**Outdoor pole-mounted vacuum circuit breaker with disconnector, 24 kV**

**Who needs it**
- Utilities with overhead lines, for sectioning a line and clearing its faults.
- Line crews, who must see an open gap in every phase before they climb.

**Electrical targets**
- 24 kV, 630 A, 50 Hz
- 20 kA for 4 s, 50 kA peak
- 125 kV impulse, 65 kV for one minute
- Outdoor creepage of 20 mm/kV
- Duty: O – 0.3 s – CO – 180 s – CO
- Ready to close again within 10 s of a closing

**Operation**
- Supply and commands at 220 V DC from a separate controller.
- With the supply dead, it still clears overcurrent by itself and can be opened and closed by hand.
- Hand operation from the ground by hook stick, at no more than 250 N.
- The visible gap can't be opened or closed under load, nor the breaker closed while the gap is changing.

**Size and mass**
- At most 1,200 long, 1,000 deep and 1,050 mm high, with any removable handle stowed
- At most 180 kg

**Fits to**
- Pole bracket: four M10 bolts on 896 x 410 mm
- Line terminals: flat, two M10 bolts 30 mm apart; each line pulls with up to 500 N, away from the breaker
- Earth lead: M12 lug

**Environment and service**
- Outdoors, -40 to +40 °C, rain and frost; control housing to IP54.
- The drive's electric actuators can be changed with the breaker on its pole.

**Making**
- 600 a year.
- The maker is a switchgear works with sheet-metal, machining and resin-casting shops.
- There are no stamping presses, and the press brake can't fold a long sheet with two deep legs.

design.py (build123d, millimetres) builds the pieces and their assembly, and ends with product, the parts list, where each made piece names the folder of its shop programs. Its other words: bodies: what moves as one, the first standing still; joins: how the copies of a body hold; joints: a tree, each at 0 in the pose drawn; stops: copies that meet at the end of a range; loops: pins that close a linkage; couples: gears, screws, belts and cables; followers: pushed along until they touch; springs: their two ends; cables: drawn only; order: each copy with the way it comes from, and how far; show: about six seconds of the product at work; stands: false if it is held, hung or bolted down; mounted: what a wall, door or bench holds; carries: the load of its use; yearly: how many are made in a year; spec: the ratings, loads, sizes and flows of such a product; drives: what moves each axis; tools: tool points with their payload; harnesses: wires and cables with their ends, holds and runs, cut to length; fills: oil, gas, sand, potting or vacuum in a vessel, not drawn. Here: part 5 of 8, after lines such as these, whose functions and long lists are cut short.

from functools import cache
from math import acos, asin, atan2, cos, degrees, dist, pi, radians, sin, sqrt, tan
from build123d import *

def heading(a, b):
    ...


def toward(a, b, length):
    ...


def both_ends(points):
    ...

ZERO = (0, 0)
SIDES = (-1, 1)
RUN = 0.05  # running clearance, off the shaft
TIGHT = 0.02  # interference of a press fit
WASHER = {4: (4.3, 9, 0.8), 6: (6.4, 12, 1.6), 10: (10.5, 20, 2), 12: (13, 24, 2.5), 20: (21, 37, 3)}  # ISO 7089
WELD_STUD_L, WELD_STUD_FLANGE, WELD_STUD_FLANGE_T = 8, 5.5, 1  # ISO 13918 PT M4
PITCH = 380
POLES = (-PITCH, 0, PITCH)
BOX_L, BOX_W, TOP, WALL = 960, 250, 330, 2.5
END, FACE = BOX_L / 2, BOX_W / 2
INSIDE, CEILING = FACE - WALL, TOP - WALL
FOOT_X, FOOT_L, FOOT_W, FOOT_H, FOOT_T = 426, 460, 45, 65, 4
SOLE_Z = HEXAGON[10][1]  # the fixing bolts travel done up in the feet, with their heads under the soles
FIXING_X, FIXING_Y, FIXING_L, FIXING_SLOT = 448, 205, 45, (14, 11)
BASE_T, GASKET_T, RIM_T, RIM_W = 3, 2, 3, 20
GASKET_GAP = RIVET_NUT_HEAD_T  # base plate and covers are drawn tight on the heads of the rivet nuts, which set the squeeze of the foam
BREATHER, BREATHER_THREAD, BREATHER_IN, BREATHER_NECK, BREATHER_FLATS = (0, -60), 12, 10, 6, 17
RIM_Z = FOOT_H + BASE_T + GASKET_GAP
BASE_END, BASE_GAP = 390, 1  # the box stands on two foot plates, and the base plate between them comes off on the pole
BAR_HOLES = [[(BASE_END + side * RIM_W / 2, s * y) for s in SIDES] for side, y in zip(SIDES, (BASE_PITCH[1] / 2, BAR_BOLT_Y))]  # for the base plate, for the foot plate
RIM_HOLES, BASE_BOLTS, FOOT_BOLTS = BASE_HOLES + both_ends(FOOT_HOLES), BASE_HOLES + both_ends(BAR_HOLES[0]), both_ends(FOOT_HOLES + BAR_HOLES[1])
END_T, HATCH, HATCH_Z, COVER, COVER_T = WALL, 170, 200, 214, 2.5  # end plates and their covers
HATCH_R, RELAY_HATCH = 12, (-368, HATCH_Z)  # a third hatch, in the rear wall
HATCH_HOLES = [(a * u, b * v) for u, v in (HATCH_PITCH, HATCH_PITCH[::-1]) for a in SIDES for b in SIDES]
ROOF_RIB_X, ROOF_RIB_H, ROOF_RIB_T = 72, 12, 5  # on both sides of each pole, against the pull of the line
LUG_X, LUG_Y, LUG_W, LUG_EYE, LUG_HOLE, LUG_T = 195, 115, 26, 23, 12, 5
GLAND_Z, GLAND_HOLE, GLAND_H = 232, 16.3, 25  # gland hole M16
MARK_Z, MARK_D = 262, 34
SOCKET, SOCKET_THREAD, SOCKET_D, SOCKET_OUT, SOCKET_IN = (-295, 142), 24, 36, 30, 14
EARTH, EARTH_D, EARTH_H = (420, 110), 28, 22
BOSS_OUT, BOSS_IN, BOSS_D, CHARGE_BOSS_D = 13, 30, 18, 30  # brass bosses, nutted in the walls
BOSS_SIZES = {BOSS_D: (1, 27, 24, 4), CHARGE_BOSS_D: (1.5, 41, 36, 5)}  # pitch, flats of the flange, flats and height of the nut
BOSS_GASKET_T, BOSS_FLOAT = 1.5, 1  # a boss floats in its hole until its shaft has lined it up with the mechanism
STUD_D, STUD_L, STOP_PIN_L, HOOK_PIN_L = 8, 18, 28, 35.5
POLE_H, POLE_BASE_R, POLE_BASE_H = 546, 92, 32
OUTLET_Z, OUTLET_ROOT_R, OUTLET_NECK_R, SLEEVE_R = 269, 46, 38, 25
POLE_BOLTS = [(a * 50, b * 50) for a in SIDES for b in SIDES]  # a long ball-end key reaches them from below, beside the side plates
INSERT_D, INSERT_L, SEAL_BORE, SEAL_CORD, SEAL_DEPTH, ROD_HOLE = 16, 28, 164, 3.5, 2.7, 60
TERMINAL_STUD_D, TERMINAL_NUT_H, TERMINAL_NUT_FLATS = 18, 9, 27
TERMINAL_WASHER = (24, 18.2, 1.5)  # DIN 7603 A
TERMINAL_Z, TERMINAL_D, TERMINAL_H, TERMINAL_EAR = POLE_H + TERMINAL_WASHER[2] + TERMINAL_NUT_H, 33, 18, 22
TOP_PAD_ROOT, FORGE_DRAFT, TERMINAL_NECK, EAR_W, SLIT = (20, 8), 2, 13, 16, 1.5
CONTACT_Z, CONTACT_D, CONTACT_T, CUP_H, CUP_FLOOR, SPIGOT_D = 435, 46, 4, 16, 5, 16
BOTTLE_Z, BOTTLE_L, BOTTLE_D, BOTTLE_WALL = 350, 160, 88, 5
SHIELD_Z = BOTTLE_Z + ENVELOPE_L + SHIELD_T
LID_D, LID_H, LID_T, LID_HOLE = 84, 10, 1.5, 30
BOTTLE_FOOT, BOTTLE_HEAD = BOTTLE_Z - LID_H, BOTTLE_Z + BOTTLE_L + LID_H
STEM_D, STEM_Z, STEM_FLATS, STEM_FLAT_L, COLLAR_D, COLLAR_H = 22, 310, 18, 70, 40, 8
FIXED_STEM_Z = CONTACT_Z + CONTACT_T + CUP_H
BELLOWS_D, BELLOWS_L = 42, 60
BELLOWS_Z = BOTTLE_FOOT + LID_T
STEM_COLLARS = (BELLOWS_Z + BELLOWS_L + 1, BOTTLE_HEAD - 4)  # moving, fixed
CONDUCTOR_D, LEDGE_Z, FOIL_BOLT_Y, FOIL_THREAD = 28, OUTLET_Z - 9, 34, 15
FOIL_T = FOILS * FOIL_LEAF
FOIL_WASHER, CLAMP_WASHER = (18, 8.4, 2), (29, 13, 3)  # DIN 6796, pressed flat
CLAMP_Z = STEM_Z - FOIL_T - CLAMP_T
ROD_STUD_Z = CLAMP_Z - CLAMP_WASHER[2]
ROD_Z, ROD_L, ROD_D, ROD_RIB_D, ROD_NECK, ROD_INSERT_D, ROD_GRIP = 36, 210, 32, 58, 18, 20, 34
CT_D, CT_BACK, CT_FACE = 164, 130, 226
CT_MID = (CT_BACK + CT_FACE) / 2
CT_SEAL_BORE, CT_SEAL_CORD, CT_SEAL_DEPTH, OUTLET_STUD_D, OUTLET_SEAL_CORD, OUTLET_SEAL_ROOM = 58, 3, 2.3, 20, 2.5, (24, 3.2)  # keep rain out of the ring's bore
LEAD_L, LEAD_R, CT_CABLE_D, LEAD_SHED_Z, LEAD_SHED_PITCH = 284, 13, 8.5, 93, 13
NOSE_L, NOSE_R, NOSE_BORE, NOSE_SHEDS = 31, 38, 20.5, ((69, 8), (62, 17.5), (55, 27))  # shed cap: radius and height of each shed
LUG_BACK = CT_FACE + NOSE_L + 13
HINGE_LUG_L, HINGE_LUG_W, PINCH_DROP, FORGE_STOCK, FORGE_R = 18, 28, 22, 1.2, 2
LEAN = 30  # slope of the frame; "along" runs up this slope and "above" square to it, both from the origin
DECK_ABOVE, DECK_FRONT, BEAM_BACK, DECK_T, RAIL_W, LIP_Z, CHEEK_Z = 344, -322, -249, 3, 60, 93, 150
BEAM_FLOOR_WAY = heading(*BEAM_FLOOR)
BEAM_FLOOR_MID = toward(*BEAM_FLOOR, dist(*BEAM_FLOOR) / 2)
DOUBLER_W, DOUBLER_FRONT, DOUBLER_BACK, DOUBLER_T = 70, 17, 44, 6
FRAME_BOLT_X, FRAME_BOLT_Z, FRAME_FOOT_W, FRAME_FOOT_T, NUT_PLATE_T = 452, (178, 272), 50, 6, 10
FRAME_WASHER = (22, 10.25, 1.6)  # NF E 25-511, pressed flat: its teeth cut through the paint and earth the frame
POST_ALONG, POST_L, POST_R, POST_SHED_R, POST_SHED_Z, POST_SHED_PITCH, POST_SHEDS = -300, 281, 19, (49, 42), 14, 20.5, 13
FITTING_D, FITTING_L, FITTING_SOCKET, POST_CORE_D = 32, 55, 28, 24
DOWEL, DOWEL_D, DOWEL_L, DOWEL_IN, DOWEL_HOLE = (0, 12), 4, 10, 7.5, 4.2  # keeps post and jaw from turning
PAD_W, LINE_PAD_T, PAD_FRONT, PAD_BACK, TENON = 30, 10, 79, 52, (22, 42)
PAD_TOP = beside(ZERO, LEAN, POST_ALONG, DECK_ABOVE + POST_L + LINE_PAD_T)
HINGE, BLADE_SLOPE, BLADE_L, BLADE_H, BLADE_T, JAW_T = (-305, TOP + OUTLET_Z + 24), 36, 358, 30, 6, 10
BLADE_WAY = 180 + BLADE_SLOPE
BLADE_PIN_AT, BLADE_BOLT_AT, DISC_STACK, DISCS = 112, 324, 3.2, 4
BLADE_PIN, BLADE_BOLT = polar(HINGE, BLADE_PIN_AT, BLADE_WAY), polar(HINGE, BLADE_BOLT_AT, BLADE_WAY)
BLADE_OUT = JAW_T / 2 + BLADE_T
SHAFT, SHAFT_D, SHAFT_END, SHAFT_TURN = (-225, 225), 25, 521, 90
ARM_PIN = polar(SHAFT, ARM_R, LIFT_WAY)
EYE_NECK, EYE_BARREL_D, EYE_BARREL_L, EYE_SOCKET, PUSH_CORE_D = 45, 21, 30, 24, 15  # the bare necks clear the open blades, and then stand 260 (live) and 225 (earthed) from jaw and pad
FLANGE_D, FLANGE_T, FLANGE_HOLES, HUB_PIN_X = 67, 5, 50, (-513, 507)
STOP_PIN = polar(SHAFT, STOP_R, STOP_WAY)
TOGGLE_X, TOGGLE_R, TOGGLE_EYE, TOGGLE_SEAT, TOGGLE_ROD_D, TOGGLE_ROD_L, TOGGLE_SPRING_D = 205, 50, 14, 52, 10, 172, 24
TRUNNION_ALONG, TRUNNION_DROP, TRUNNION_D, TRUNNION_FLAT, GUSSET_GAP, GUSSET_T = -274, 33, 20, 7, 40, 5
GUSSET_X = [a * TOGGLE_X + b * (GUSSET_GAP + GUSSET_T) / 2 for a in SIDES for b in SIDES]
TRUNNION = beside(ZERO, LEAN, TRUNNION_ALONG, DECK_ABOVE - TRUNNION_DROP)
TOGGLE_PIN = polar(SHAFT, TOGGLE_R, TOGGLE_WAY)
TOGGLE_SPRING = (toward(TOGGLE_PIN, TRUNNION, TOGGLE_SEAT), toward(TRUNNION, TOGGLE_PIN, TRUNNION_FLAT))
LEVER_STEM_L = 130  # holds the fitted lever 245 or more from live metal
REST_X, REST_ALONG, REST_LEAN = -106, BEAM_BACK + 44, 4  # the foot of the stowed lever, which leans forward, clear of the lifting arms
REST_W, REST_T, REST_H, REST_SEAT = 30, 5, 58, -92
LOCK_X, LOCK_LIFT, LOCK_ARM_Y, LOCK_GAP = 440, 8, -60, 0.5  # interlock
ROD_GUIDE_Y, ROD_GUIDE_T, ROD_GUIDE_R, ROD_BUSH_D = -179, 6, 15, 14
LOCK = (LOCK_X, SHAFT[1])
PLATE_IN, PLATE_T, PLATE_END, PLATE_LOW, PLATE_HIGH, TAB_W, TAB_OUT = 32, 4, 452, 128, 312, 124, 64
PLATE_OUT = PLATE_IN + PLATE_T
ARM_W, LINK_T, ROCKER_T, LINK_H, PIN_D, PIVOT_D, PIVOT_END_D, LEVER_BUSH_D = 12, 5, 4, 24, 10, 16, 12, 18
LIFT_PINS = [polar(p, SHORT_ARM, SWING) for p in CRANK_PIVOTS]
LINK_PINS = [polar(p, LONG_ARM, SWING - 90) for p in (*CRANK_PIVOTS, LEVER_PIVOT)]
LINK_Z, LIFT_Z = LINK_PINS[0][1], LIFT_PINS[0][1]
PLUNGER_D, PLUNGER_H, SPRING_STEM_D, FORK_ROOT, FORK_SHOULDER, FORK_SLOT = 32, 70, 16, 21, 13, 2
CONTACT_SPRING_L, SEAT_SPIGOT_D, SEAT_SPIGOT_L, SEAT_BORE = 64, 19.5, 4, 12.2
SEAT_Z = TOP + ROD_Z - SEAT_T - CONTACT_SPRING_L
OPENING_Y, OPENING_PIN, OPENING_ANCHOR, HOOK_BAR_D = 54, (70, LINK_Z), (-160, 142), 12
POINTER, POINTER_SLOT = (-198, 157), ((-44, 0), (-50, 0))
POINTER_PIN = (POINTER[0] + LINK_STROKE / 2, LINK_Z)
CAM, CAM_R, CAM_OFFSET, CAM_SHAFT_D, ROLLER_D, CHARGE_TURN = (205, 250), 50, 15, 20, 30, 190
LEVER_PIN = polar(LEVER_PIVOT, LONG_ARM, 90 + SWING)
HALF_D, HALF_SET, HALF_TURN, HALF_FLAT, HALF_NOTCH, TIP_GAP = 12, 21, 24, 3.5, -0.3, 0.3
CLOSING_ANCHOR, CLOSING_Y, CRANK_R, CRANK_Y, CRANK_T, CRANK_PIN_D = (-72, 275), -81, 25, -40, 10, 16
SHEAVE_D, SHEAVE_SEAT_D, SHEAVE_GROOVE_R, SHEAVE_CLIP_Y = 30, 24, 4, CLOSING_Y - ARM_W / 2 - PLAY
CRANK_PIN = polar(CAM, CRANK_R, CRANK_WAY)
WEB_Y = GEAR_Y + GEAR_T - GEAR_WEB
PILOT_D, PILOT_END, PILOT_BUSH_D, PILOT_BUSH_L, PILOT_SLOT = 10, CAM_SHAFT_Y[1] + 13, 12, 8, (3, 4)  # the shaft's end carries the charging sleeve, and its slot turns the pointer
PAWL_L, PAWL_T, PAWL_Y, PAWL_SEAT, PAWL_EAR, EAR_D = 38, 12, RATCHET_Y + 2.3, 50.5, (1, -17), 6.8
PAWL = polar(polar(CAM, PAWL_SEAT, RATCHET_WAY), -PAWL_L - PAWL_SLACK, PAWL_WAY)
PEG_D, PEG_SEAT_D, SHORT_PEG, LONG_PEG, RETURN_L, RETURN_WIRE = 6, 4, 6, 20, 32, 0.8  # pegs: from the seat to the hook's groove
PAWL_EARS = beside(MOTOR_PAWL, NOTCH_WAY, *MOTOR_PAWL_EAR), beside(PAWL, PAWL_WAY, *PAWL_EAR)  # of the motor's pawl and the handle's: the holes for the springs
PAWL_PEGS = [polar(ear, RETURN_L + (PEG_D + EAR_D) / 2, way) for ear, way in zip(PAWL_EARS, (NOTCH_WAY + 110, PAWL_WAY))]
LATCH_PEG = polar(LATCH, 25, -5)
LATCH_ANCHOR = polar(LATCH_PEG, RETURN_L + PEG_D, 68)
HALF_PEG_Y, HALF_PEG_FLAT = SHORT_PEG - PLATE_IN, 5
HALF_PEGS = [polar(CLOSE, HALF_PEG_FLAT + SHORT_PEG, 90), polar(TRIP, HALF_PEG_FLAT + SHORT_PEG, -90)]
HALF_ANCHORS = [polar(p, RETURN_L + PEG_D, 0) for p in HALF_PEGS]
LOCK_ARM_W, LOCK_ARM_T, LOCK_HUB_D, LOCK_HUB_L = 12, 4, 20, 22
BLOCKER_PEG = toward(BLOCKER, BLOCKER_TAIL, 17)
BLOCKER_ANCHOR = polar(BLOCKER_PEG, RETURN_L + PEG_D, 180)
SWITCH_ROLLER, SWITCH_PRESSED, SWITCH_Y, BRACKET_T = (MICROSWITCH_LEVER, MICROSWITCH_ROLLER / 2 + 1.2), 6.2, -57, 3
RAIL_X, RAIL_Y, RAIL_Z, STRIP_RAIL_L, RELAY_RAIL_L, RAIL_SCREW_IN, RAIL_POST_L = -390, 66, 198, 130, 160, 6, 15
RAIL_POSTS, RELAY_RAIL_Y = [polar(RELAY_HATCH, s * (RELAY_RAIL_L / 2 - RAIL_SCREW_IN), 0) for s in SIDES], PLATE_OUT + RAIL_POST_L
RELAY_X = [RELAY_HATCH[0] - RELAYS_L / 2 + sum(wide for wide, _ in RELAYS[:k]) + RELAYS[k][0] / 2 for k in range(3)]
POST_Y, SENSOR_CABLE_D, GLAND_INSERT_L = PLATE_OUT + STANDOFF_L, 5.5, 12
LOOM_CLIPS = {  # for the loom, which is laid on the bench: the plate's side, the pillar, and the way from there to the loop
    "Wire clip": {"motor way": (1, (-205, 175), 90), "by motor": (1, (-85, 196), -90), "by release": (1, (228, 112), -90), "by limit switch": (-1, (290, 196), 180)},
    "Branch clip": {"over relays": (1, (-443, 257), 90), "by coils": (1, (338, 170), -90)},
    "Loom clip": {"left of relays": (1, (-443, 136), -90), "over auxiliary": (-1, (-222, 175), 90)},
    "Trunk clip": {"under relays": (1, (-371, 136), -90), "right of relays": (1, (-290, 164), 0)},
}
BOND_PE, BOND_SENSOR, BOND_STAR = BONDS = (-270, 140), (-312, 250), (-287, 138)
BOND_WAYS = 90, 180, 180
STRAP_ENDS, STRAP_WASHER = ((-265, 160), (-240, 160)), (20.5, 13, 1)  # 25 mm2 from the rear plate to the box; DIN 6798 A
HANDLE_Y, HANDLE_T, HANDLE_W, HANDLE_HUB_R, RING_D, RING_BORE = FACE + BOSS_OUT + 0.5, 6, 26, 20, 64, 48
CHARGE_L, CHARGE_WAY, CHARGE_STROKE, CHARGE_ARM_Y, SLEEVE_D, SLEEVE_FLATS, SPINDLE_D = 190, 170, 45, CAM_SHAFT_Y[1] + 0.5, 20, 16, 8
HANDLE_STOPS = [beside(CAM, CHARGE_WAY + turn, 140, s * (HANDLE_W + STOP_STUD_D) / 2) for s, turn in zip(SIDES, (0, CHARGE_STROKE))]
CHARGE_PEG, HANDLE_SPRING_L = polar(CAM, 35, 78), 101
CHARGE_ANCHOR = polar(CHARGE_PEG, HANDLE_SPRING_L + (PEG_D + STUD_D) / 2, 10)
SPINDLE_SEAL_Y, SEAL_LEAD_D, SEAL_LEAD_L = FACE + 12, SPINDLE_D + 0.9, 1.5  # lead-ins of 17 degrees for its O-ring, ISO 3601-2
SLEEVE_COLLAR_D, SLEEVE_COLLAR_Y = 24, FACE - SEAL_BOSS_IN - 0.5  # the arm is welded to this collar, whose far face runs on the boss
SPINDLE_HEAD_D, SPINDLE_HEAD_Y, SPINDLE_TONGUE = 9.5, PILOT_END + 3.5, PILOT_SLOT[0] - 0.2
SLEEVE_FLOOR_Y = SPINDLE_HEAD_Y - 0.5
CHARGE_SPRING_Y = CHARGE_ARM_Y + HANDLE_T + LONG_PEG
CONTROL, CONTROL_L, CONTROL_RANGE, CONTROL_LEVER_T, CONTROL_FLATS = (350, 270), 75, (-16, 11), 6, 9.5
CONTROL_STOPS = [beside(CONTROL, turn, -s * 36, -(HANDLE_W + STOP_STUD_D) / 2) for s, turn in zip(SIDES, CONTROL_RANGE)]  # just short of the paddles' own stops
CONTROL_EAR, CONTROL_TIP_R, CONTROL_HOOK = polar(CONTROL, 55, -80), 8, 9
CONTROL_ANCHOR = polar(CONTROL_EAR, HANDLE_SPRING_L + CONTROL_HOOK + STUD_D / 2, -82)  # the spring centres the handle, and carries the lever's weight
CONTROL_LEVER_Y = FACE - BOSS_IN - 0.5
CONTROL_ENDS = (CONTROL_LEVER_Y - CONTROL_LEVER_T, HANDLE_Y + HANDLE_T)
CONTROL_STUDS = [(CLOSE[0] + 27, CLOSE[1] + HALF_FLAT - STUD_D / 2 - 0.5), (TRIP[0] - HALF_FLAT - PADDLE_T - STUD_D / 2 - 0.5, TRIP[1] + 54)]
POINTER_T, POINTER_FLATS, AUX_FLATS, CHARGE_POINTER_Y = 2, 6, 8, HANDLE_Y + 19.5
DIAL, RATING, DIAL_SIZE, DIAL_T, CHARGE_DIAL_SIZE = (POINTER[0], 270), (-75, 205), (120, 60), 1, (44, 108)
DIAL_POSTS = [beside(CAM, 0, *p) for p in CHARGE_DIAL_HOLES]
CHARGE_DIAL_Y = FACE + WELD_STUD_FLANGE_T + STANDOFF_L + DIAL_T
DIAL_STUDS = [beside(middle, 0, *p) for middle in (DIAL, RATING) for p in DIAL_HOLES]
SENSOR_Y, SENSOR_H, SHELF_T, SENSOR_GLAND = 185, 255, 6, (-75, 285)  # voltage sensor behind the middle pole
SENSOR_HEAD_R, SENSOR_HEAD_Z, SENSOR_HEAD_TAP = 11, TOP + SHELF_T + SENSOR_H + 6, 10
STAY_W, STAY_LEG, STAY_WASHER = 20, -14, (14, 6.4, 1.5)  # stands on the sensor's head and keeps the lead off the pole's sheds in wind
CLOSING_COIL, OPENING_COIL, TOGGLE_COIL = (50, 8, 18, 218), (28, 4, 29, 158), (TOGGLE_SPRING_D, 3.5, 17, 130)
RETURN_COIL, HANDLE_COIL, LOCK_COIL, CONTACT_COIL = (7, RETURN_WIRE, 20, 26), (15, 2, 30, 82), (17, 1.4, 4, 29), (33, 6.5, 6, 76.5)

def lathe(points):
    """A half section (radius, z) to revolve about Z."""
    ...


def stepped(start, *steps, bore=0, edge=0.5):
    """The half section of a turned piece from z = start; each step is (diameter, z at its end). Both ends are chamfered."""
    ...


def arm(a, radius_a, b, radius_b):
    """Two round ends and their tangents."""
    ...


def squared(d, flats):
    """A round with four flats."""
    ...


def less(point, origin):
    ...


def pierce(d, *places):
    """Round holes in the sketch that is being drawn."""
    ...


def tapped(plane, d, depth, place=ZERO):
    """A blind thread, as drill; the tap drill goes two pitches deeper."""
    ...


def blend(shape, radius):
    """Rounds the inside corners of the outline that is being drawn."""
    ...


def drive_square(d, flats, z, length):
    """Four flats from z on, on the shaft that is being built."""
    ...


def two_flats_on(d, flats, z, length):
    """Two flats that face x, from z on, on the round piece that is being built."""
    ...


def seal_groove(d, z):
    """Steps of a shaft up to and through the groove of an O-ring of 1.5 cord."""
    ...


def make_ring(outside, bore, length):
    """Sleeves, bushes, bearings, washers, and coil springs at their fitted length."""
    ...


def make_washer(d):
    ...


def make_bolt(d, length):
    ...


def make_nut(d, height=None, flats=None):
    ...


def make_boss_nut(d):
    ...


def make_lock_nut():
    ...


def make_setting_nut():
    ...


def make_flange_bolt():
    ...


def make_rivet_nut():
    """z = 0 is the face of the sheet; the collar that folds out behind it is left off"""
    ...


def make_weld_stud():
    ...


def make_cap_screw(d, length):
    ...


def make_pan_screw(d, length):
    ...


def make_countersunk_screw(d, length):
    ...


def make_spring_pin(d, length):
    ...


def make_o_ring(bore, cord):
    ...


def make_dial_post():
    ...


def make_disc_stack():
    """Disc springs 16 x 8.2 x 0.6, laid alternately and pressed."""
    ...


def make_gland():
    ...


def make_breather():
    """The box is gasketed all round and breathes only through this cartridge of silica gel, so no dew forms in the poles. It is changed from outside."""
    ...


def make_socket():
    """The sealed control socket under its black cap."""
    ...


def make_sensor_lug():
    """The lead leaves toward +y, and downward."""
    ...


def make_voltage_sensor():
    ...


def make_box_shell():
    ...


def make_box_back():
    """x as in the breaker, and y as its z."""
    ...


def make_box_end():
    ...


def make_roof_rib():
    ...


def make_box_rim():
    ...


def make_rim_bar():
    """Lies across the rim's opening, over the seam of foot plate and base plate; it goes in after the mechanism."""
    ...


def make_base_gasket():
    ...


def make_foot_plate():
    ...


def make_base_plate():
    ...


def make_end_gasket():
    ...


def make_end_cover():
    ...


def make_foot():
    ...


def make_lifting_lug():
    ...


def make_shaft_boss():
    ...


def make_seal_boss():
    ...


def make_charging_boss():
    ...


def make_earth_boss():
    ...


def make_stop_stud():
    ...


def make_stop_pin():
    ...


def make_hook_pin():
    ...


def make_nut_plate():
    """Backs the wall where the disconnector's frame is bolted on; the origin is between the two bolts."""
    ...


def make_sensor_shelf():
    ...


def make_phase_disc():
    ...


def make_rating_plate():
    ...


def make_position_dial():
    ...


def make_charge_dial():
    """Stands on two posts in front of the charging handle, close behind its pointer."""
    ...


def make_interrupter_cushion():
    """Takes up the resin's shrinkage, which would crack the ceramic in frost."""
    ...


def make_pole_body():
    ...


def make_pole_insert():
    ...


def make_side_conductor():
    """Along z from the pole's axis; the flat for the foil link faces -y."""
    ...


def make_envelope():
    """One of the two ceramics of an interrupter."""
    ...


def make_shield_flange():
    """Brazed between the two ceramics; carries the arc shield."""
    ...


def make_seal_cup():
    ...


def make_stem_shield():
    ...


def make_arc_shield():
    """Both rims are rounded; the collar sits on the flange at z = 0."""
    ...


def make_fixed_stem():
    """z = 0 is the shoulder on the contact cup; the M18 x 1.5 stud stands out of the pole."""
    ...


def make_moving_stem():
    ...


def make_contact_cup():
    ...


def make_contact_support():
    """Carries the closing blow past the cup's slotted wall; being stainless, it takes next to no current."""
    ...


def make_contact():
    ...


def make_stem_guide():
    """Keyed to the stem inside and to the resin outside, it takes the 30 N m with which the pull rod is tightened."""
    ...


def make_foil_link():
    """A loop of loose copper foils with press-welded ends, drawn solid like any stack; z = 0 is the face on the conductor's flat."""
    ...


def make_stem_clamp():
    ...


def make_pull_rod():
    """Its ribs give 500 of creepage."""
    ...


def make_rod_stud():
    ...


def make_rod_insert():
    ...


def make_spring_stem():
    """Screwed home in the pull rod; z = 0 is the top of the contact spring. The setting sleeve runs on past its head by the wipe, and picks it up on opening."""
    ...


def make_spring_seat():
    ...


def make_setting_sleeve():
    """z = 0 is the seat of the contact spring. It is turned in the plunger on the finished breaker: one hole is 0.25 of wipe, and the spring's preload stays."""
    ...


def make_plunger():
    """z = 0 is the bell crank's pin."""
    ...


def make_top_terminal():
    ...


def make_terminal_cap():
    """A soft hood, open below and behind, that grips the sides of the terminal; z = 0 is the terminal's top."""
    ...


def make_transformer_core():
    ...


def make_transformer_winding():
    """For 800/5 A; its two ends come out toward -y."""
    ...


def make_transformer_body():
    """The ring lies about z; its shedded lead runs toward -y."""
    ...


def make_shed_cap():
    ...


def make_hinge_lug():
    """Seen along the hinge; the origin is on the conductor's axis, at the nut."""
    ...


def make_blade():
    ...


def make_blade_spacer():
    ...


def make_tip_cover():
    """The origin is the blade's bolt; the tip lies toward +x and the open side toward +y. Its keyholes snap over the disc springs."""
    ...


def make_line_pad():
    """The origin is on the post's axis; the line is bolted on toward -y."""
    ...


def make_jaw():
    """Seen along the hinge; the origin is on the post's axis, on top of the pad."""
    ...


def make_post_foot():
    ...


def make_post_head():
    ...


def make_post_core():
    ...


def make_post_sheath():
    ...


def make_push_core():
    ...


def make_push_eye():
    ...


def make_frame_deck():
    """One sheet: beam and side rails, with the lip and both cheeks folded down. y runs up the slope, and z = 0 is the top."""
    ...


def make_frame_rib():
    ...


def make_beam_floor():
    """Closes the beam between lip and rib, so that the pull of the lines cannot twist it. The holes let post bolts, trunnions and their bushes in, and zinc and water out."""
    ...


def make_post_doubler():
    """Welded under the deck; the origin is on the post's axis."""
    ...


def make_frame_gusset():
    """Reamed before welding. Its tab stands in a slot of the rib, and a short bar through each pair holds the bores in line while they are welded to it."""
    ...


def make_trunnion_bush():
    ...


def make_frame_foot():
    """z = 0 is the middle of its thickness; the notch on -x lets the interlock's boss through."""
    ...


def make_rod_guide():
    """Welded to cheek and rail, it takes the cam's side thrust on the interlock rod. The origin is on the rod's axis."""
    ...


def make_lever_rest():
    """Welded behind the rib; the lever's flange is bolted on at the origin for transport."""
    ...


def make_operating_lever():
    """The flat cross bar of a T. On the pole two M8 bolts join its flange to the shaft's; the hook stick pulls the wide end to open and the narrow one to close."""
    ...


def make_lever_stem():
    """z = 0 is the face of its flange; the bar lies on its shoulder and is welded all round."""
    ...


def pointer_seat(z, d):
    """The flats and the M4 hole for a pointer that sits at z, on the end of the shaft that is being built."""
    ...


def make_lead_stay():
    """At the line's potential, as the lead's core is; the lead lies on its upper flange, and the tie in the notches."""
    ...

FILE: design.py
# Handles
def make_charging_arm():
    stud, peg, hook = (less(p, CAM) for p in (PAWL, PAWL_PEGS[1], CHARGE_PEG))
    with BuildPart() as plate:
        with BuildSketch() as shape:
            add(arm(ZERO, 20, stud, 9))
            add(arm(stud, 8, peg, 6))
            add(arm(ZERO, 20, hook, 7))
            blend(shape, 3)
            add(squared(SLEEVE_D + 0.2, SLEEVE_FLATS + 0.2), rotation=CHARGE_WAY, mode=Mode.SUBTRACT)
            pierce(6.1, stud)
            pierce(PEG_SEAT_D, peg, hook)
        extrude(amount=HANDLE_T)
    return plate.part


def make_charging_sleeve():
    """Runs on the cam shaft's end under the pawl, and in the wall's boss by the handle."""
    with BuildPart() as sleeve:
        revolve(stepped(CHARGE_ARM_Y, (SLEEVE_D - RUN, CHARGE_ARM_Y + HANDLE_T), (SLEEVE_COLLAR_D, SLEEVE_COLLAR_Y), *seal_groove(SLEEVE_D, FACE),
                        (SLEEVE_D - RUN, HANDLE_Y + HANDLE_T - 0.2), (13.7, HANDLE_Y + HANDLE_T + 2.3), (16, CHARGE_POINTER_Y - 1), edge=1))
        for y in (CHARGE_ARM_Y, HANDLE_Y):
            drive_square(SLEEVE_D, SLEEVE_FLATS, y, HANDLE_T)
        seat, drilled, floor = PILOT_BUSH_D / 2, PILOT_BUSH_D / 2 - RUN, SLEEVE_FLOOR_Y
        bore, mouth, end = SPINDLE_D / 2, SEAL_LEAD_D / 2, CHARGE_POINTER_Y - 1
        throat = floor + 0.6 * (drilled - mouth)
        revolve(lathe([ZERO, (seat, 0), (seat, floor - 5), (drilled, floor - 5), (drilled, floor), (mouth, throat), (bore, throat + SEAL_LEAD_L),
                       (bore, end - SEAL_LEAD_L), (mouth, end), (0, end)]), mode=Mode.SUBTRACT)
    return sleeve.part


def make_charge_spindle():
    """Its tongue lies loose in the cam shaft's slot, and its head keeps it in the sleeve."""
    tip = PILOT_END - PILOT_SLOT[1]
    with BuildPart() as spindle:
        revolve(stepped(tip, (SPINDLE_HEAD_D, SPINDLE_HEAD_Y), *seal_groove(SPINDLE_D, SPINDLE_SEAL_Y), (SPINDLE_D - RUN, CHARGE_POINTER_Y + POINTER_T - 0.2)))
        two_flats_on(SPINDLE_HEAD_D, SPINDLE_TONGUE, tip, PILOT_SLOT[1] + 0.5)
        pointer_seat(CHARGE_POINTER_Y, SPINDLE_D)
    return spindle.part


def ring_handle(rings, shaft, flats):
    """A flat handle with rings for the hook stick, on the square of its shaft."""
    with BuildPart() as handle:
        with BuildSketch() as shape:
            Circle(HANDLE_HUB_R)
            for ring in rings:
                add(arm(ZERO, HANDLE_W / 2, ring, HANDLE_W / 2))
            with Locations(*rings):
                Circle(RING_D / 2)
            blend(shape, 6)
            pierce(RING_BORE, *rings)
            add(squared(shaft + 0.1, flats + 0.1), mode=Mode.SUBTRACT)
        extrude(amount=HANDLE_T)
    return handle.part


def make_charging_handle():
    return ring_handle([(CHARGE_L, 0)], SLEEVE_D, SLEEVE_FLATS)


def make_control_handle():
    return ring_handle([(s * CONTROL_L, 0) for s in SIDES], HALF_D, CONTROL_FLATS)


def make_control_shaft():
    ends = (CONTROL_ENDS[0] + 0.2, CONTROL_ENDS[1] - 0.2)
    with BuildPart() as shaft:
        revolve(stepped(ends[0], *seal_groove(HALF_D, FACE), (HALF_D - RUN, ends[1]), edge=0.3))
        for s, shoulder, end in zip(SIDES, (CONTROL_LEVER_Y, HANDLE_Y), ends):
            drive_square(HALF_D, CONTROL_FLATS, shoulder, s * HANDLE_T)
            tapped(Plane.XY.offset(end), 6, -s * 13)
    return shaft.part


def make_control_lever():
    """Two studs welded on its arms press the closing paddle one way and the trip paddle the other; the third arm takes the spring."""
    with BuildPart() as lever:
        with BuildSketch() as shape:
            for tip in (*CONTROL_STUDS, CONTROL_EAR):
                add(arm(ZERO, 13, less(tip, CONTROL), CONTROL_TIP_R))
            blend(shape, 3)
            pierce(PEG_D, less(CONTROL_EAR, CONTROL))
            add(squared(HALF_D + 0.1, CONTROL_FLATS + 0.1), mode=Mode.SUBTRACT)
        extrude(amount=CONTROL_LEVER_T)
    return lever.part


# Places
def to_front(point, y, turn=0):
    """At a point of the mechanism, with the piece's z toward -y."""
    return Pos(point[0], y, point[1]) * Rot(90, 0, 0) * Rot(0, 0, turn)


def to_rear(point, y, turn=0):
    return to_front(point, y, turn) * Rot(180, 0, 0)


def off_plate(side, point, y, turn=0):
    return (to_rear if side > 0 else to_front)(point, side * y, turn)


def clip_places(name):
    return [off_plate(side, post, POST_Y, way + 90 * side) for side, post, way in LOOM_CLIPS[name].values()]


def to_right(point, x, turn=0):
    """At a point of the disconnector, with the piece's z toward +x."""
    return Pos(x, *point) * Plane.YZ.location * Rot(0, 0, turn)


def to_left(point, x, turn=0):
    return to_right(point, x, turn) * Rot(180, 0, 0)


def outward(side, point, x, turn=0):
    return (to_right if side > 0 else to_left)(point, side * x, turn)


def hanging(x, y, z):
    return Pos(x, y, z) * Rot(180, 0, 0)


def on_deck(x, along, above):
    return Rot(LEAN, 0, 0) * Pos(x, along, DECK_ABOVE + above)


def aimed(x, a, b):
    """At the point a of the disconnector, with the piece's z toward b."""
    return Pos(x, *a) * Rot(heading(a, b) - 90, 0, 0)


def at_y(point, y=0):
    return [point[0], y, point[1]]


def radial(point, y, way):
    """At a point of the mechanism, with the piece's z in the mechanism's plane."""
    return Pos(*at_y(point, y)) * Rot(0, 90 - way, 0)


def hooked(a, d_a, b, d_b, y):
    """The ends of a tension spring between two pins of the mechanism."""
    return at_y(toward(a, b, d_a / 2), y), at_y(toward(b, a, d_b / 2), y)


def spanning(a, b):
    return Plane(a, z_dir=Vector(b) - Vector(a)).location


CLOSING_SPRING = hooked(CLOSING_ANCHOR, PIVOT_D + 2.5, CRANK_PIN, SHEAVE_SEAT_D + 2 * SHEAVE_GROOVE_R, CLOSING_Y)
OPENING_SPRINGS = [hooked(OPENING_ANCHOR, HOOK_BAR_D, OPENING_PIN, HOOK_BAR_D, s * OPENING_Y) for s in SIDES]
HANDLE_SPRINGS = hooked(CHARGE_ANCHOR, STUD_D, CHARGE_PEG, PEG_D, CHARGE_SPRING_Y), hooked(CONTROL_ANCHOR, STUD_D, CONTROL_EAR, 2 * CONTROL_HOOK, CHARGE_SPRING_Y)

RETURN_SPRINGS = [hooked(PAWL_PEGS[0], PEG_D, PAWL_EARS[0], EAR_D, WEB_Y - SHORT_PEG), hooked(PAWL_PEGS[1], PEG_D, PAWL_EARS[1], EAR_D, CHARGE_ARM_Y - SHORT_PEG),
                  *[hooked(a, PEG_D, b, PEG_D, HALF_PEG_Y) for a, b in zip(HALF_ANCHORS, HALF_PEGS)],
                  *[hooked(a, PEG_D, b, PEG_D, PLATE_IN - LONG_PEG) for a, b in ((LATCH_ANCHOR, LATCH_PEG), (BLOCKER_ANCHOR, BLOCKER_PEG))]]
CONTACT_SPRINGS = [([x, 0, SEAT_Z], [x, 0, SEAT_Z + CONTACT_SPRING_L]) for x in POLES]
LOCK_SPRING = at_y(LOCK, -PLATE_OUT), at_y(LOCK, LOCK_ARM_Y + LOCK_ARM_T)
MECHANISM_PINS = [*LIFT_PINS, *LINK_PINS, LEVER_PIN, POINTER_PIN]
FRAME_PINS = [(p, x) for p in (ARM_PIN, BLADE_PIN) for x in POLES] + [(TOGGLE_PIN, s * TOGGLE_X) for s in SIDES]
OUTLETS = [(x, TOP + OUTLET_Z) for x in POLES]
PINCH_BOLTS = (-TERMINAL_EAR, TOP + TERMINAL_Z + TERMINAL_H / 2), (-LUG_BACK - HINGE_LUG_L / 2, TOP + OUTLET_Z - PINCH_DROP)
FIXINGS = [(a * FIXING_X, b * FIXING_Y) for a in SIDES for b in SIDES]
FRAME_BOLTS = [(s * FRAME_BOLT_X, z) for s in SIDES for z in FRAME_BOLT_Z]
BLADE_BOLTS = [(p, x) for x in POLES for p in (HINGE, BLADE_BOLT)]
BOND_PLACES = [off_plate(side, point, PLATE_OUT, way) for side, point, way in zip((-1, -1, 1), BONDS, BOND_WAYS)]
STRAP_PLACES = [to_rear(STRAP_ENDS[0], PLATE_OUT, -90), to_front(STRAP_ENDS[1], INSIDE - EARTH_H, -90)]


def coil_spring(coil, ends):
    outside, thickness = coil[:2]
    return make_ring(outside, outside - 2 * thickness, dist(*ends))


def make_closing_spring():
    """31 N/mm: 310 N run down, 1,870 N charged, which is 54 J."""
    return coil_spring(CLOSING_COIL, CLOSING_SPRING)


def make_opening_spring():
    """6.5 N/mm: 400 N closed, 200 N open."""
    return coil_spring(OPENING_COIL, OPENING_SPRINGS[0])


def make_contact_spring():
    """160 N/mm: 1,500 N as the contacts meet, 2,000 N closed."""
    return coil_spring(CONTACT_COIL, CONTACT_SPRINGS[0])


def make_toggle_spring():
    """9 N/mm: 260 N at both ends of the shaft's turn."""
    return coil_spring(TOGGLE_COIL, TOGGLE_SPRING)


def make_return_spring():
    return coil_spring(RETURN_COIL, RETURN_SPRINGS[0])


def make_handle_spring():
    return coil_spring(HANDLE_COIL, HANDLE_SPRINGS[0])


def make_interlock_spring():
    return coil_spring(LOCK_COIL, LOCK_SPRING)


def make_bellows():
    return make_ring(BELLOWS_D, LID_HOLE, BELLOWS_L)


if __name__ == "__main__":
    piece = cache(lambda make, *sizes: make(*sizes))
    plates = [s * (PLATE_IN + PLATE_T / 2) for s in SIDES]
    bosses = [to_rear(CONTROL, FACE), to_rear(POINTER, FACE), to_front(LOCK, -FACE)]
    hatches = [*[outward(s, (0, HATCH_Z), END) for s in SIDES], to_rear(RELAY_HATCH, FACE)]
    rails = to_left((-RAIL_Y, RAIL_Z), RAIL_X), to_rear(RELAY_HATCH, RELAY_RAIL_Y, 90)
    relays = [to_rear((x, HATCH_Z), RELAY_RAIL_Y, 90) for x in RELAY_X]
    rest = on_deck(REST_X, REST_ALONG, REST_SEAT) * Rot(REST_LEAN, 0, 0)
    assembly = Compound(children=[
        piece(make_box_shell),  # Box shell-1
        to_front(ZERO, FACE) * piece(make_box_back),  # Box back-1
        *[outward(s, (0, HATCH_Z), END - END_T, 90 - 90 * s) * piece(make_box_end) for s in SIDES],  # Box end
        Pos(0, 0, RIM_Z) * piece(make_box_rim),  # Box rim-1
        *[to_right((0, CEILING), x + s * ROOF_RIB_X) * piece(make_roof_rib) for x in POLES for s in SIDES],  # Roof rib
        *[hanging(*p, RIM_Z) * piece(make_rivet_nut) for p in RIM_HOLES],  # Rim nut
        *[Rot(0, 0, 90 - 90 * s) * Pos(BASE_END, 0, RIM_Z) * piece(make_rim_bar) for s in SIDES],  # Rim bar
        *[hanging(*p, RIM_Z) * piece(make_rivet_nut) for p in both_ends(BAR_HOLES[0] + BAR_HOLES[1])],  # Bar nut
        *[place * Pos(*p) * piece(make_rivet_nut) for place in hatches for p in HATCH_HOLES],  # Hatch nut
        *[to_front((a * LUG_X, TOP), b * LUG_Y) * piece(make_lifting_lug) for a in SIDES for b in SIDES],  # Lifting lug
        bosses[0] * piece(make_shaft_boss),  # Shaft boss-1
        *[place * piece(make_seal_boss) for place in bosses[1:]],  # Seal boss
        *[place * piece(make_ring, BOSS_SIZES[BOSS_D][1], BOSS_D + 0.2, BOSS_GASKET_T) for place in bosses],  # Boss washer
        *[place * hanging(0, 0, -WALL) * piece(make_boss_nut, BOSS_D) for place in bosses],  # Boss nut
        to_rear(CAM, FACE) * piece(make_charging_boss),  # Charging boss-1
        to_rear(CAM, FACE) * piece(make_ring, BOSS_SIZES[CHARGE_BOSS_D][1], CHARGE_BOSS_D + 0.2, BOSS_GASKET_T),  # Charging boss washer-1
        to_front(CAM, INSIDE) * piece(make_boss_nut, CHARGE_BOSS_D),  # Charging boss nut-1
        to_rear(EARTH, FACE) * piece(make_earth_boss),  # Earth boss-1
        to_front(STRAP_ENDS[1], INSIDE) * piece(make_earth_boss),  # Earth boss-2
        to_rear(EARTH, FACE + EARTH_H) * piece(make_washer, 12),  # Earth washer-1
        to_rear(EARTH, FACE + EARTH_H + WASHER[12][2]) * piece(make_ring, *CLAMP_WASHER),  # Earth spring washer-1
        to_rear(EARTH, FACE + EARTH_H + WASHER[12][2] + CLAMP_WASHER[2]) * piece(make_bolt, 12, 25),  # Earth bolt-1
        *[to_rear(p, FACE) * piece(make_stop_stud) for p in HANDLE_STOPS + CONTROL_STOPS],  # Stop stud
        *[to_front(p, FACE) * piece(make_hook_pin) for p in (CHARGE_ANCHOR, CONTROL_ANCHOR)],  # Hook pin
        *[to_rear(p, FACE) * piece(make_weld_stud) for p in DIAL_STUDS + DIAL_POSTS],  # Dial stud
        *[to_rear((s * FRAME_BOLT_X, SHAFT[1]), -INSIDE, 90 - 90 * s) * piece(make_nut_plate) for s in SIDES],  # Nut plate
        Pos(0, SENSOR_Y, TOP) * piece(make_sensor_shelf),  # Sensor shelf-1
        Pos(0, 0, RIM_Z - (GASKET_GAP + GASKET_T) / 2) * piece(make_base_gasket),  # Base gasket-1
        Pos(0, 0, FOOT_H) * piece(make_base_plate),  # Base plate-1
        hanging(*BREATHER, FOOT_H) * piece(make_breather),  # Breather-1
        Pos(*BREATHER, FOOT_H + BASE_T) * piece(make_nut, BREATHER_THREAD, 4, BREATHER_FLATS),  # Breather nut-1
        *[Rot(0, 0, 90 - 90 * s) * Pos(FOOT_X, 0, 0) * piece(make_foot) for s in SIDES],  # Foot
        *[Rot(0, 0, 90 - 90 * s) * Pos(0, 0, FOOT_H) * piece(make_foot_plate) for s in SIDES],  # Foot plate
        *[hanging(*p, FOOT_H) * piece(make_flange_bolt) for p in FOOT_BOLTS],  # Foot bolt
        *[hanging(*p, FOOT_H) * piece(make_flange_bolt) for p in BASE_BOLTS],  # Base bolt
        *[hanging(*p, SOLE_Z) * piece(make_bolt, 10, FIXING_L) for p in FIXINGS],  # Fixing bolt
        *[Pos(*p, SOLE_Z + FOOT_T) * piece(make_washer, 10) for p in FIXINGS],  # Fixing washer
        *[Pos(*p, SOLE_Z + FOOT_T + WASHER[10][2]) * piece(make_nut, 10) for p in FIXINGS],  # Fixing nut
        *[place * Pos(0, 0, (GASKET_GAP - GASKET_T) / 2) * piece(make_end_gasket) for place in hatches],  # End gasket
        *[place * Pos(0, 0, GASKET_GAP) * piece(make_end_cover) for place in hatches],  # End cover
        *[place * Pos(*p, GASKET_GAP + COVER_T) * piece(make_flange_bolt) for place in hatches for p in HATCH_HOLES],  # Cover bolt
        *[to_front((x, GLAND_Z), -FACE) * piece(make_gland) for x in POLES],  # Gland
        to_rear(SENSOR_GLAND, FACE) * piece(make_gland),  # Gland-4
        to_front(SENSOR_GLAND, FACE + GLAND_H) * piece(make_ring, CT_CABLE_D, SENSOR_CABLE_D, GLAND_INSERT_L),  # Gland insert-1
        *[to_rear((x, GLAND_Z), -INSIDE) * piece(make_nut, 16, 4, 22) for x in POLES],  # Gland nut
        to_front(SENSOR_GLAND, INSIDE) * piece(make_nut, 16, 4, 22),  # Gland nut-4
        to_front(SOCKET, -FACE) * piece(make_socket),  # Control socket-1
        to_rear(SOCKET, -INSIDE) * piece(make_nut, SOCKET_THREAD, 5, 30),  # Socket nut-1
        to_front((POLES[0], MARK_Z), -FACE) * piece(make_phase_disc),  # Red phase disc-1
        to_front((POLES[1], MARK_Z), -FACE) * piece(make_phase_disc),  # Green phase disc-1
        to_front((POLES[2], MARK_Z), -FACE) * piece(make_phase_disc),  # Yellow phase disc-1
        to_front(DIAL, FACE + DIAL_T) * piece(make_position_dial),  # Position dial-1
        to_front(RATING, FACE + DIAL_T) * piece(make_rating_plate),  # Rating plate-1
        *[to_rear(p, FACE + DIAL_T) * piece(make_washer, 4) for p in DIAL_STUDS],  # Dial washer
        *[to_rear(p, FACE + DIAL_T + WASHER[4][2]) * piece(make_nut, 4) for p in DIAL_STUDS],  # Dial nut
        *[to_rear(p, FACE + WELD_STUD_FLANGE_T) * piece(make_dial_post) for p in DIAL_POSTS],  # Dial post
        to_front(CAM, CHARGE_DIAL_Y) * piece(make_charge_dial),  # Charge dial-1
        *[to_rear(p, CHARGE_DIAL_Y) * piece(make_pan_screw, 4, 6) for p in DIAL_POSTS],  # Dial screw
        Pos(0, SENSOR_Y, TOP + SHELF_T) * piece(make_voltage_sensor),  # Voltage sensor-1
        hanging(0, SENSOR_Y, TOP) * piece(make_bolt, 10, 20),  # Sensor bolt-1
        Pos(0, SENSOR_Y, SENSOR_HEAD_Z) * piece(make_lead_stay),  # Lead stay-1
        Pos(0, SENSOR_Y, SENSOR_HEAD_Z + BRACKET_T) * piece(make_ring, *STAY_WASHER),  # Stay spring washer-1
        Pos(0, SENSOR_Y, SENSOR_HEAD_Z + BRACKET_T + STAY_WASHER[2]) * piece(make_bolt, 6, 12),  # Stay bolt-1

        *[Pos(x, 0, TOP) * piece(make_pole_body) for x in POLES],  # Pole body
        *[Pos(x + a, b, TOP) * piece(make_pole_insert) for x in POLES for a, b in POLE_BOLTS],  # Pole insert
        *[Pos(x, 0, TOP + SEAL_DEPTH / 2) * piece(make_o_ring, SEAL_BORE, SEAL_CORD) for x in POLES],  # Pole seal
        *[hanging(x + a, b, CEILING - PLATE_T) * piece(make_cap_screw, 10, 20) for x in POLES for a, b in POLE_BOLTS],  # Pole bolt
        *[to_front(p, 0) * piece(make_side_conductor) for p in OUTLETS],  # Side conductor
        *[Pos(x, 0, TOP + z) * piece(make_envelope) for x in POLES for z in (BOTTLE_Z, SHIELD_Z)],  # Envelope
        *[hanging(x, 0, TOP + SHIELD_Z) * piece(make_shield_flange) for x in POLES],  # Shield flange
        *[place * piece(make_seal_cup) for x in POLES for place in (Pos(x, 0, TOP + BOTTLE_FOOT), hanging(x, 0, TOP + BOTTLE_HEAD))],  # Seal cup
        *[Pos(x, 0, TOP + SHIELD_Z) * piece(make_arc_shield) for x in POLES],  # Arc shield
        *[hanging(x, 0, TOP + BOTTLE_HEAD - LID_T) * piece(make_ring, 50, 38, 0.5) for x in POLES],  # Getter
        *[Pos(x, 0, TOP + FIXED_STEM_Z) * piece(make_fixed_stem) for x in POLES],  # Fixed stem
        *[Pos(x, 0, TOP + STEM_Z) * piece(make_moving_stem) for x in POLES],  # Moving stem
        *[way(x, 0, TOP + CONTACT_Z) * Pos(0, 0, -CONTACT_T - CUP_H) * piece(make_contact_cup) for x in POLES for way in (Pos, hanging)],  # Contact cup
        *[way(x, 0, TOP + CONTACT_Z) * Pos(0, 0, CUP_FLOOR - CONTACT_T - CUP_H) * piece(make_contact_support) for x in POLES for way in (Pos, hanging)],  # Contact support
        *[way(x, 0, TOP + CONTACT_Z) * Pos(0, 0, -CONTACT_T) * piece(make_contact) for x in POLES for way in (Pos, hanging)],  # Contact
        *[Pos(x, 0, TOP + BELLOWS_Z) * piece(make_bellows) for x in POLES],  # Bellows
        *[hanging(x, 0, TOP + z) * piece(make_stem_shield) for x in POLES for z in STEM_COLLARS],  # Stem shield
        *[Pos(x, 0, TOP + BOTTLE_FOOT) * piece(make_stem_guide) for x in POLES],  # Stem guide
        *[Pos(x, 0, TOP) * piece(make_interrupter_cushion) for x in POLES],  # Interrupter cushion
        *[Pos(x, 0, TOP + LEDGE_Z) * piece(make_foil_link) for x in POLES],  # Foil link
        *[hanging(x, -FOIL_BOLT_Y, TOP + LEDGE_Z - FOIL_T) * piece(make_ring, *FOIL_WASHER) for x in POLES],  # Foil washer
        *[hanging(x, -FOIL_BOLT_Y, TOP + LEDGE_Z - FOIL_T - FOIL_WASHER[2]) * piece(make_cap_screw, 8, 20) for x in POLES],  # Foil screw
        *[Pos(x, 0, TOP + CLAMP_Z) * piece(make_stem_clamp) for x in POLES],  # Stem clamp
        *[Pos(x, 0, TOP + ROD_STUD_Z) * piece(make_ring, *CLAMP_WASHER) for x in POLES],  # Clamp washer
        *[Pos(x, 0, TOP + ROD_STUD_Z) * piece(make_rod_stud) for x in POLES],  # Rod stud
        *[Pos(x, 0, TOP + ROD_Z) * piece(make_pull_rod) for x in POLES],  # Pull rod
        *[Pos(x, 0, TOP + ROD_Z) * piece(make_rod_insert) for x in POLES],  # Rod insert
        *[Pos(x, 0, SEAT_Z + CONTACT_SPRING_L) * piece(make_spring_seat) for x in POLES],  # Spring seat
        *[Pos(x, 0, SEAT_Z + CONTACT_SPRING_L) * piece(make_spring_stem) for x in POLES],  # Spring stem
        *[Pos(x, 0, SEAT_Z) * piece(make_contact_spring) for x in POLES],  # Contact spring
        *[Pos(x, 0, LIFT_Z) * piece(make_plunger) for x in POLES],  # Plunger
        *[Pos(x, 0, SEAT_Z) * piece(make_setting_sleeve) for x in POLES],  # Setting sleeve
        *[Pos(x, 0, LIFT_Z + PLUNGER_H) * piece(make_setting_nut) for x in POLES],  # Setting nut
        *[Pos(s * PITCH, 0, TOP + POLE_H) * piece(make_ring, *TERMINAL_WASHER) for s in SIDES],  # Terminal washer
        Pos(0, 0, TOP + POLE_H) * piece(make_sensor_lug),  # Sensor lug-1
        *[hanging(x, 0, TOP + TERMINAL_Z) * piece(make_nut, TERMINAL_STUD_D, TERMINAL_NUT_H, TERMINAL_NUT_FLATS) for x in POLES],  # Terminal nut
        *[Pos(x, 0, TOP + TERMINAL_Z) * piece(make_top_terminal) for x in POLES],  # Top terminal
        *[to_left(p, x - EAR_W / 2) * piece(make_washer, 6) for p in PINCH_BOLTS for x in POLES],  # Pinch washer
        *[to_left(PINCH_BOLTS[0], x - EAR_W / 2 - WASHER[6][2]) * piece(make_bolt, 6, 20) for x in POLES],  # Terminal bolt
        Pos(POLES[0], 0, TOP + TERMINAL_Z + TERMINAL_H) * piece(make_terminal_cap),  # Red terminal cap-1
        Pos(POLES[1], 0, TOP + TERMINAL_Z + TERMINAL_H) * piece(make_terminal_cap),  # Green terminal cap-1

        *[to_front(p, -CT_MID) * piece(make_transformer_core) for p in OUTLETS],  # Transformer core
        *[to_front(p, -CT_MID) * piece(make_transformer_winding) for p in OUTLETS],  # Transformer winding
        *[to_front(p, -CT_MID) * piece(make_transformer_body) for p in OUTLETS],  # Transformer body
        *[to_front(p, -depth) * piece(make_o_ring, CT_SEAL_BORE, CT_SEAL_CORD) for depth in (CT_BACK + CT_SEAL_DEPTH / 2, CT_FACE - CT_SEAL_DEPTH / 2) for p in OUTLETS],  # Transformer seal
        *[to_front(p, -CT_FACE - OUTLET_SEAL_ROOM[1] / 2) * piece(make_o_ring, OUTLET_STUD_D - 0.5, OUTLET_SEAL_CORD) for p in OUTLETS],  # Outlet seal
        *[to_front(p, -CT_FACE) * piece(make_shed_cap) for p in OUTLETS],  # Shed cap
        *[to_front(p, -CT_FACE - NOSE_L) * piece(make_washer, OUTLET_STUD_D) for p in OUTLETS],  # Outlet washer
        *[to_rear(p, -LUG_BACK) * piece(make_nut, OUTLET_STUD_D, 10) for p in OUTLETS],  # Outlet nut
        *[to_right((-LUG_BACK, z), x) * piece(make_hinge_lug) for x, z in OUTLETS],  # Hinge lug
        *[to_left(PINCH_BOLTS[1], x - EAR_W / 2 - WASHER[6][2]) * piece(make_bolt, 6, 20) for x in POLES],  # Lug bolt

        on_deck(0, 0, 0) * piece(make_frame_deck),  # Frame deck-1
        on_deck(0, BEAM_BACK, -DECK_T) * Rot(90, 0, 0) * piece(make_frame_rib),  # Frame rib-1
        Pos(0, *BEAM_FLOOR_MID) * Rot(BEAM_FLOOR_WAY, 0, 0) * piece(make_beam_floor),  # Beam floor-1
        *[on_deck(x, POST_ALONG, -DECK_T - DOUBLER_T) * piece(make_post_doubler) for x in POLES],  # Post doubler
        *[to_right(TRUNNION, x, LEAN) * piece(make_frame_gusset) for x in GUSSET_X],  # Frame gusset
        *[Pos(a * TOGGLE_X, 0, 0) * outward(b, TRUNNION, GUSSET_GAP / 2) * piece(make_trunnion_bush) for a in SIDES for b in SIDES],  # Trunnion bush
        *[to_front((s * FRAME_BOLT_X, SHAFT[1]), -FACE - FRAME_FOOT_T / 2, 90 - 90 * s) * piece(make_frame_foot) for s in SIDES],  # Frame foot
        *[to_front(p, -FACE - FRAME_FOOT_T) * piece(make_ring, *FRAME_WASHER) for p in FRAME_BOLTS],  # Frame washer

        *[to_front(p, -FACE - FRAME_FOOT_T - FRAME_WASHER[2]) * piece(make_bolt, 10, 20) for p in FRAME_BOLTS],  # Frame bolt
        to_left(STOP_PIN, DECK_T - END) * piece(make_stop_pin),  # Stop pin-1
        to_front(LOCK, ROD_GUIDE_Y + ROD_GUIDE_T) * piece(make_rod_guide),  # Rod guide-1
        to_rear(LOCK, ROD_GUIDE_Y) * piece(make_ring, ROD_BUSH_D + 2 * TIGHT, HALF_D, ROD_GUIDE_T),  # Rod bush-1
        rest * piece(make_lever_rest),  # Lever rest-1
        rest * piece(make_lever_stem),  # Lever stem-1
        rest * Pos(0, 0, LEVER_STEM_L) * piece(make_operating_lever),  # Operating lever-1
        *[rest * hanging(0, s * FLANGE_HOLES / 2, -REST_T) * piece(make_bolt, 8, 20) for s in SIDES],  # Lever bolt
        *[rest * Pos(0, s * FLANGE_HOLES / 2, FLANGE_T) * piece(make_nut, 8) for s in SIDES],  # Lever nut
        *[on_deck(x, POST_ALONG, 0) * piece(make_post_foot) for x in POLES],  # Post foot
        *[on_deck(x, POST_ALONG, POST_L) * Rot(0, 180, 0) * piece(make_post_head) for x in POLES],  # Post head
        *[on_deck(x, POST_ALONG + DOWEL[1], above) * piece(make_spring_pin, DOWEL_D, DOWEL_L) for x in POLES for above in (DOWEL_IN - DOWEL_L, POST_L - DOWEL_IN)],  # Post dowel
        *[on_deck(x, POST_ALONG, FITTING_L - FITTING_SOCKET) * piece(make_post_core) for x in POLES],  # Post core
        *[on_deck(x, POST_ALONG, 0) * piece(make_post_sheath) for x in POLES],  # Post sheath
        *[on_deck(x, POST_ALONG, -DECK_T - DOUBLER_T) * Rot(180, 0, 0) * piece(make_bolt, 10, 25) for x in POLES],  # Post bolt
        *[on_deck(x, POST_ALONG, POST_L) * piece(make_line_pad) for x in POLES],  # Line pad
        *[on_deck(x, POST_ALONG, POST_L + LINE_PAD_T) * piece(make_countersunk_screw, 8, 20) for x in POLES],  # Pad screw
        *[to_right(PAD_TOP, x, LEAN) * piece(make_jaw) for x in POLES],  # Jaw
        *[to_right(HINGE, x + s * (BLADE_OUT - BLADE_T / 2), BLADE_WAY) * piece(make_blade) for x in POLES for s in SIDES],  # Blade
        *[to_right(BLADE_BOLT, x - JAW_T / 2) * piece(make_blade_spacer) for x in POLES],  # Blade spacer
        *[way(p, x + s * BLADE_OUT) * piece(make_disc_stack) for p, x in BLADE_BOLTS for s, way in zip(SIDES, (to_left, to_right))],  # Blade spring
        *[to_left(p, x - BLADE_OUT - DISC_STACK) * piece(make_bolt, 8, 40) for p, x in BLADE_BOLTS],  # Blade bolt
        *[to_right(p, x + BLADE_OUT + DISC_STACK) * piece(make_lock_nut) for p, x in BLADE_BOLTS],  # Blade nut
        to_right(BLADE_BOLT, POLES[0], BLADE_WAY) * piece(make_tip_cover),  # Red tip cover-1
        to_right(BLADE_BOLT, POLES[1], BLADE_WAY) * piece(make_tip_cover),  # Green tip cover-1
        to_right(BLADE_BOLT, POLES[2], BLADE_WAY) * piece(make_tip_cover),  # Yellow tip cover-1
        *[aimed(x, *ends) * piece(make_push_eye) for x in POLES for ends in ((ARM_PIN, BLADE_PIN), (BLADE_PIN, ARM_PIN))],  # Push eye
        *[aimed(x, ARM_PIN, BLADE_PIN) * Pos(0, 0, EYE_NECK + EYE_BARREL_L - EYE_SOCKET) * piece(make_push_core) for x in POLES],  # Push core
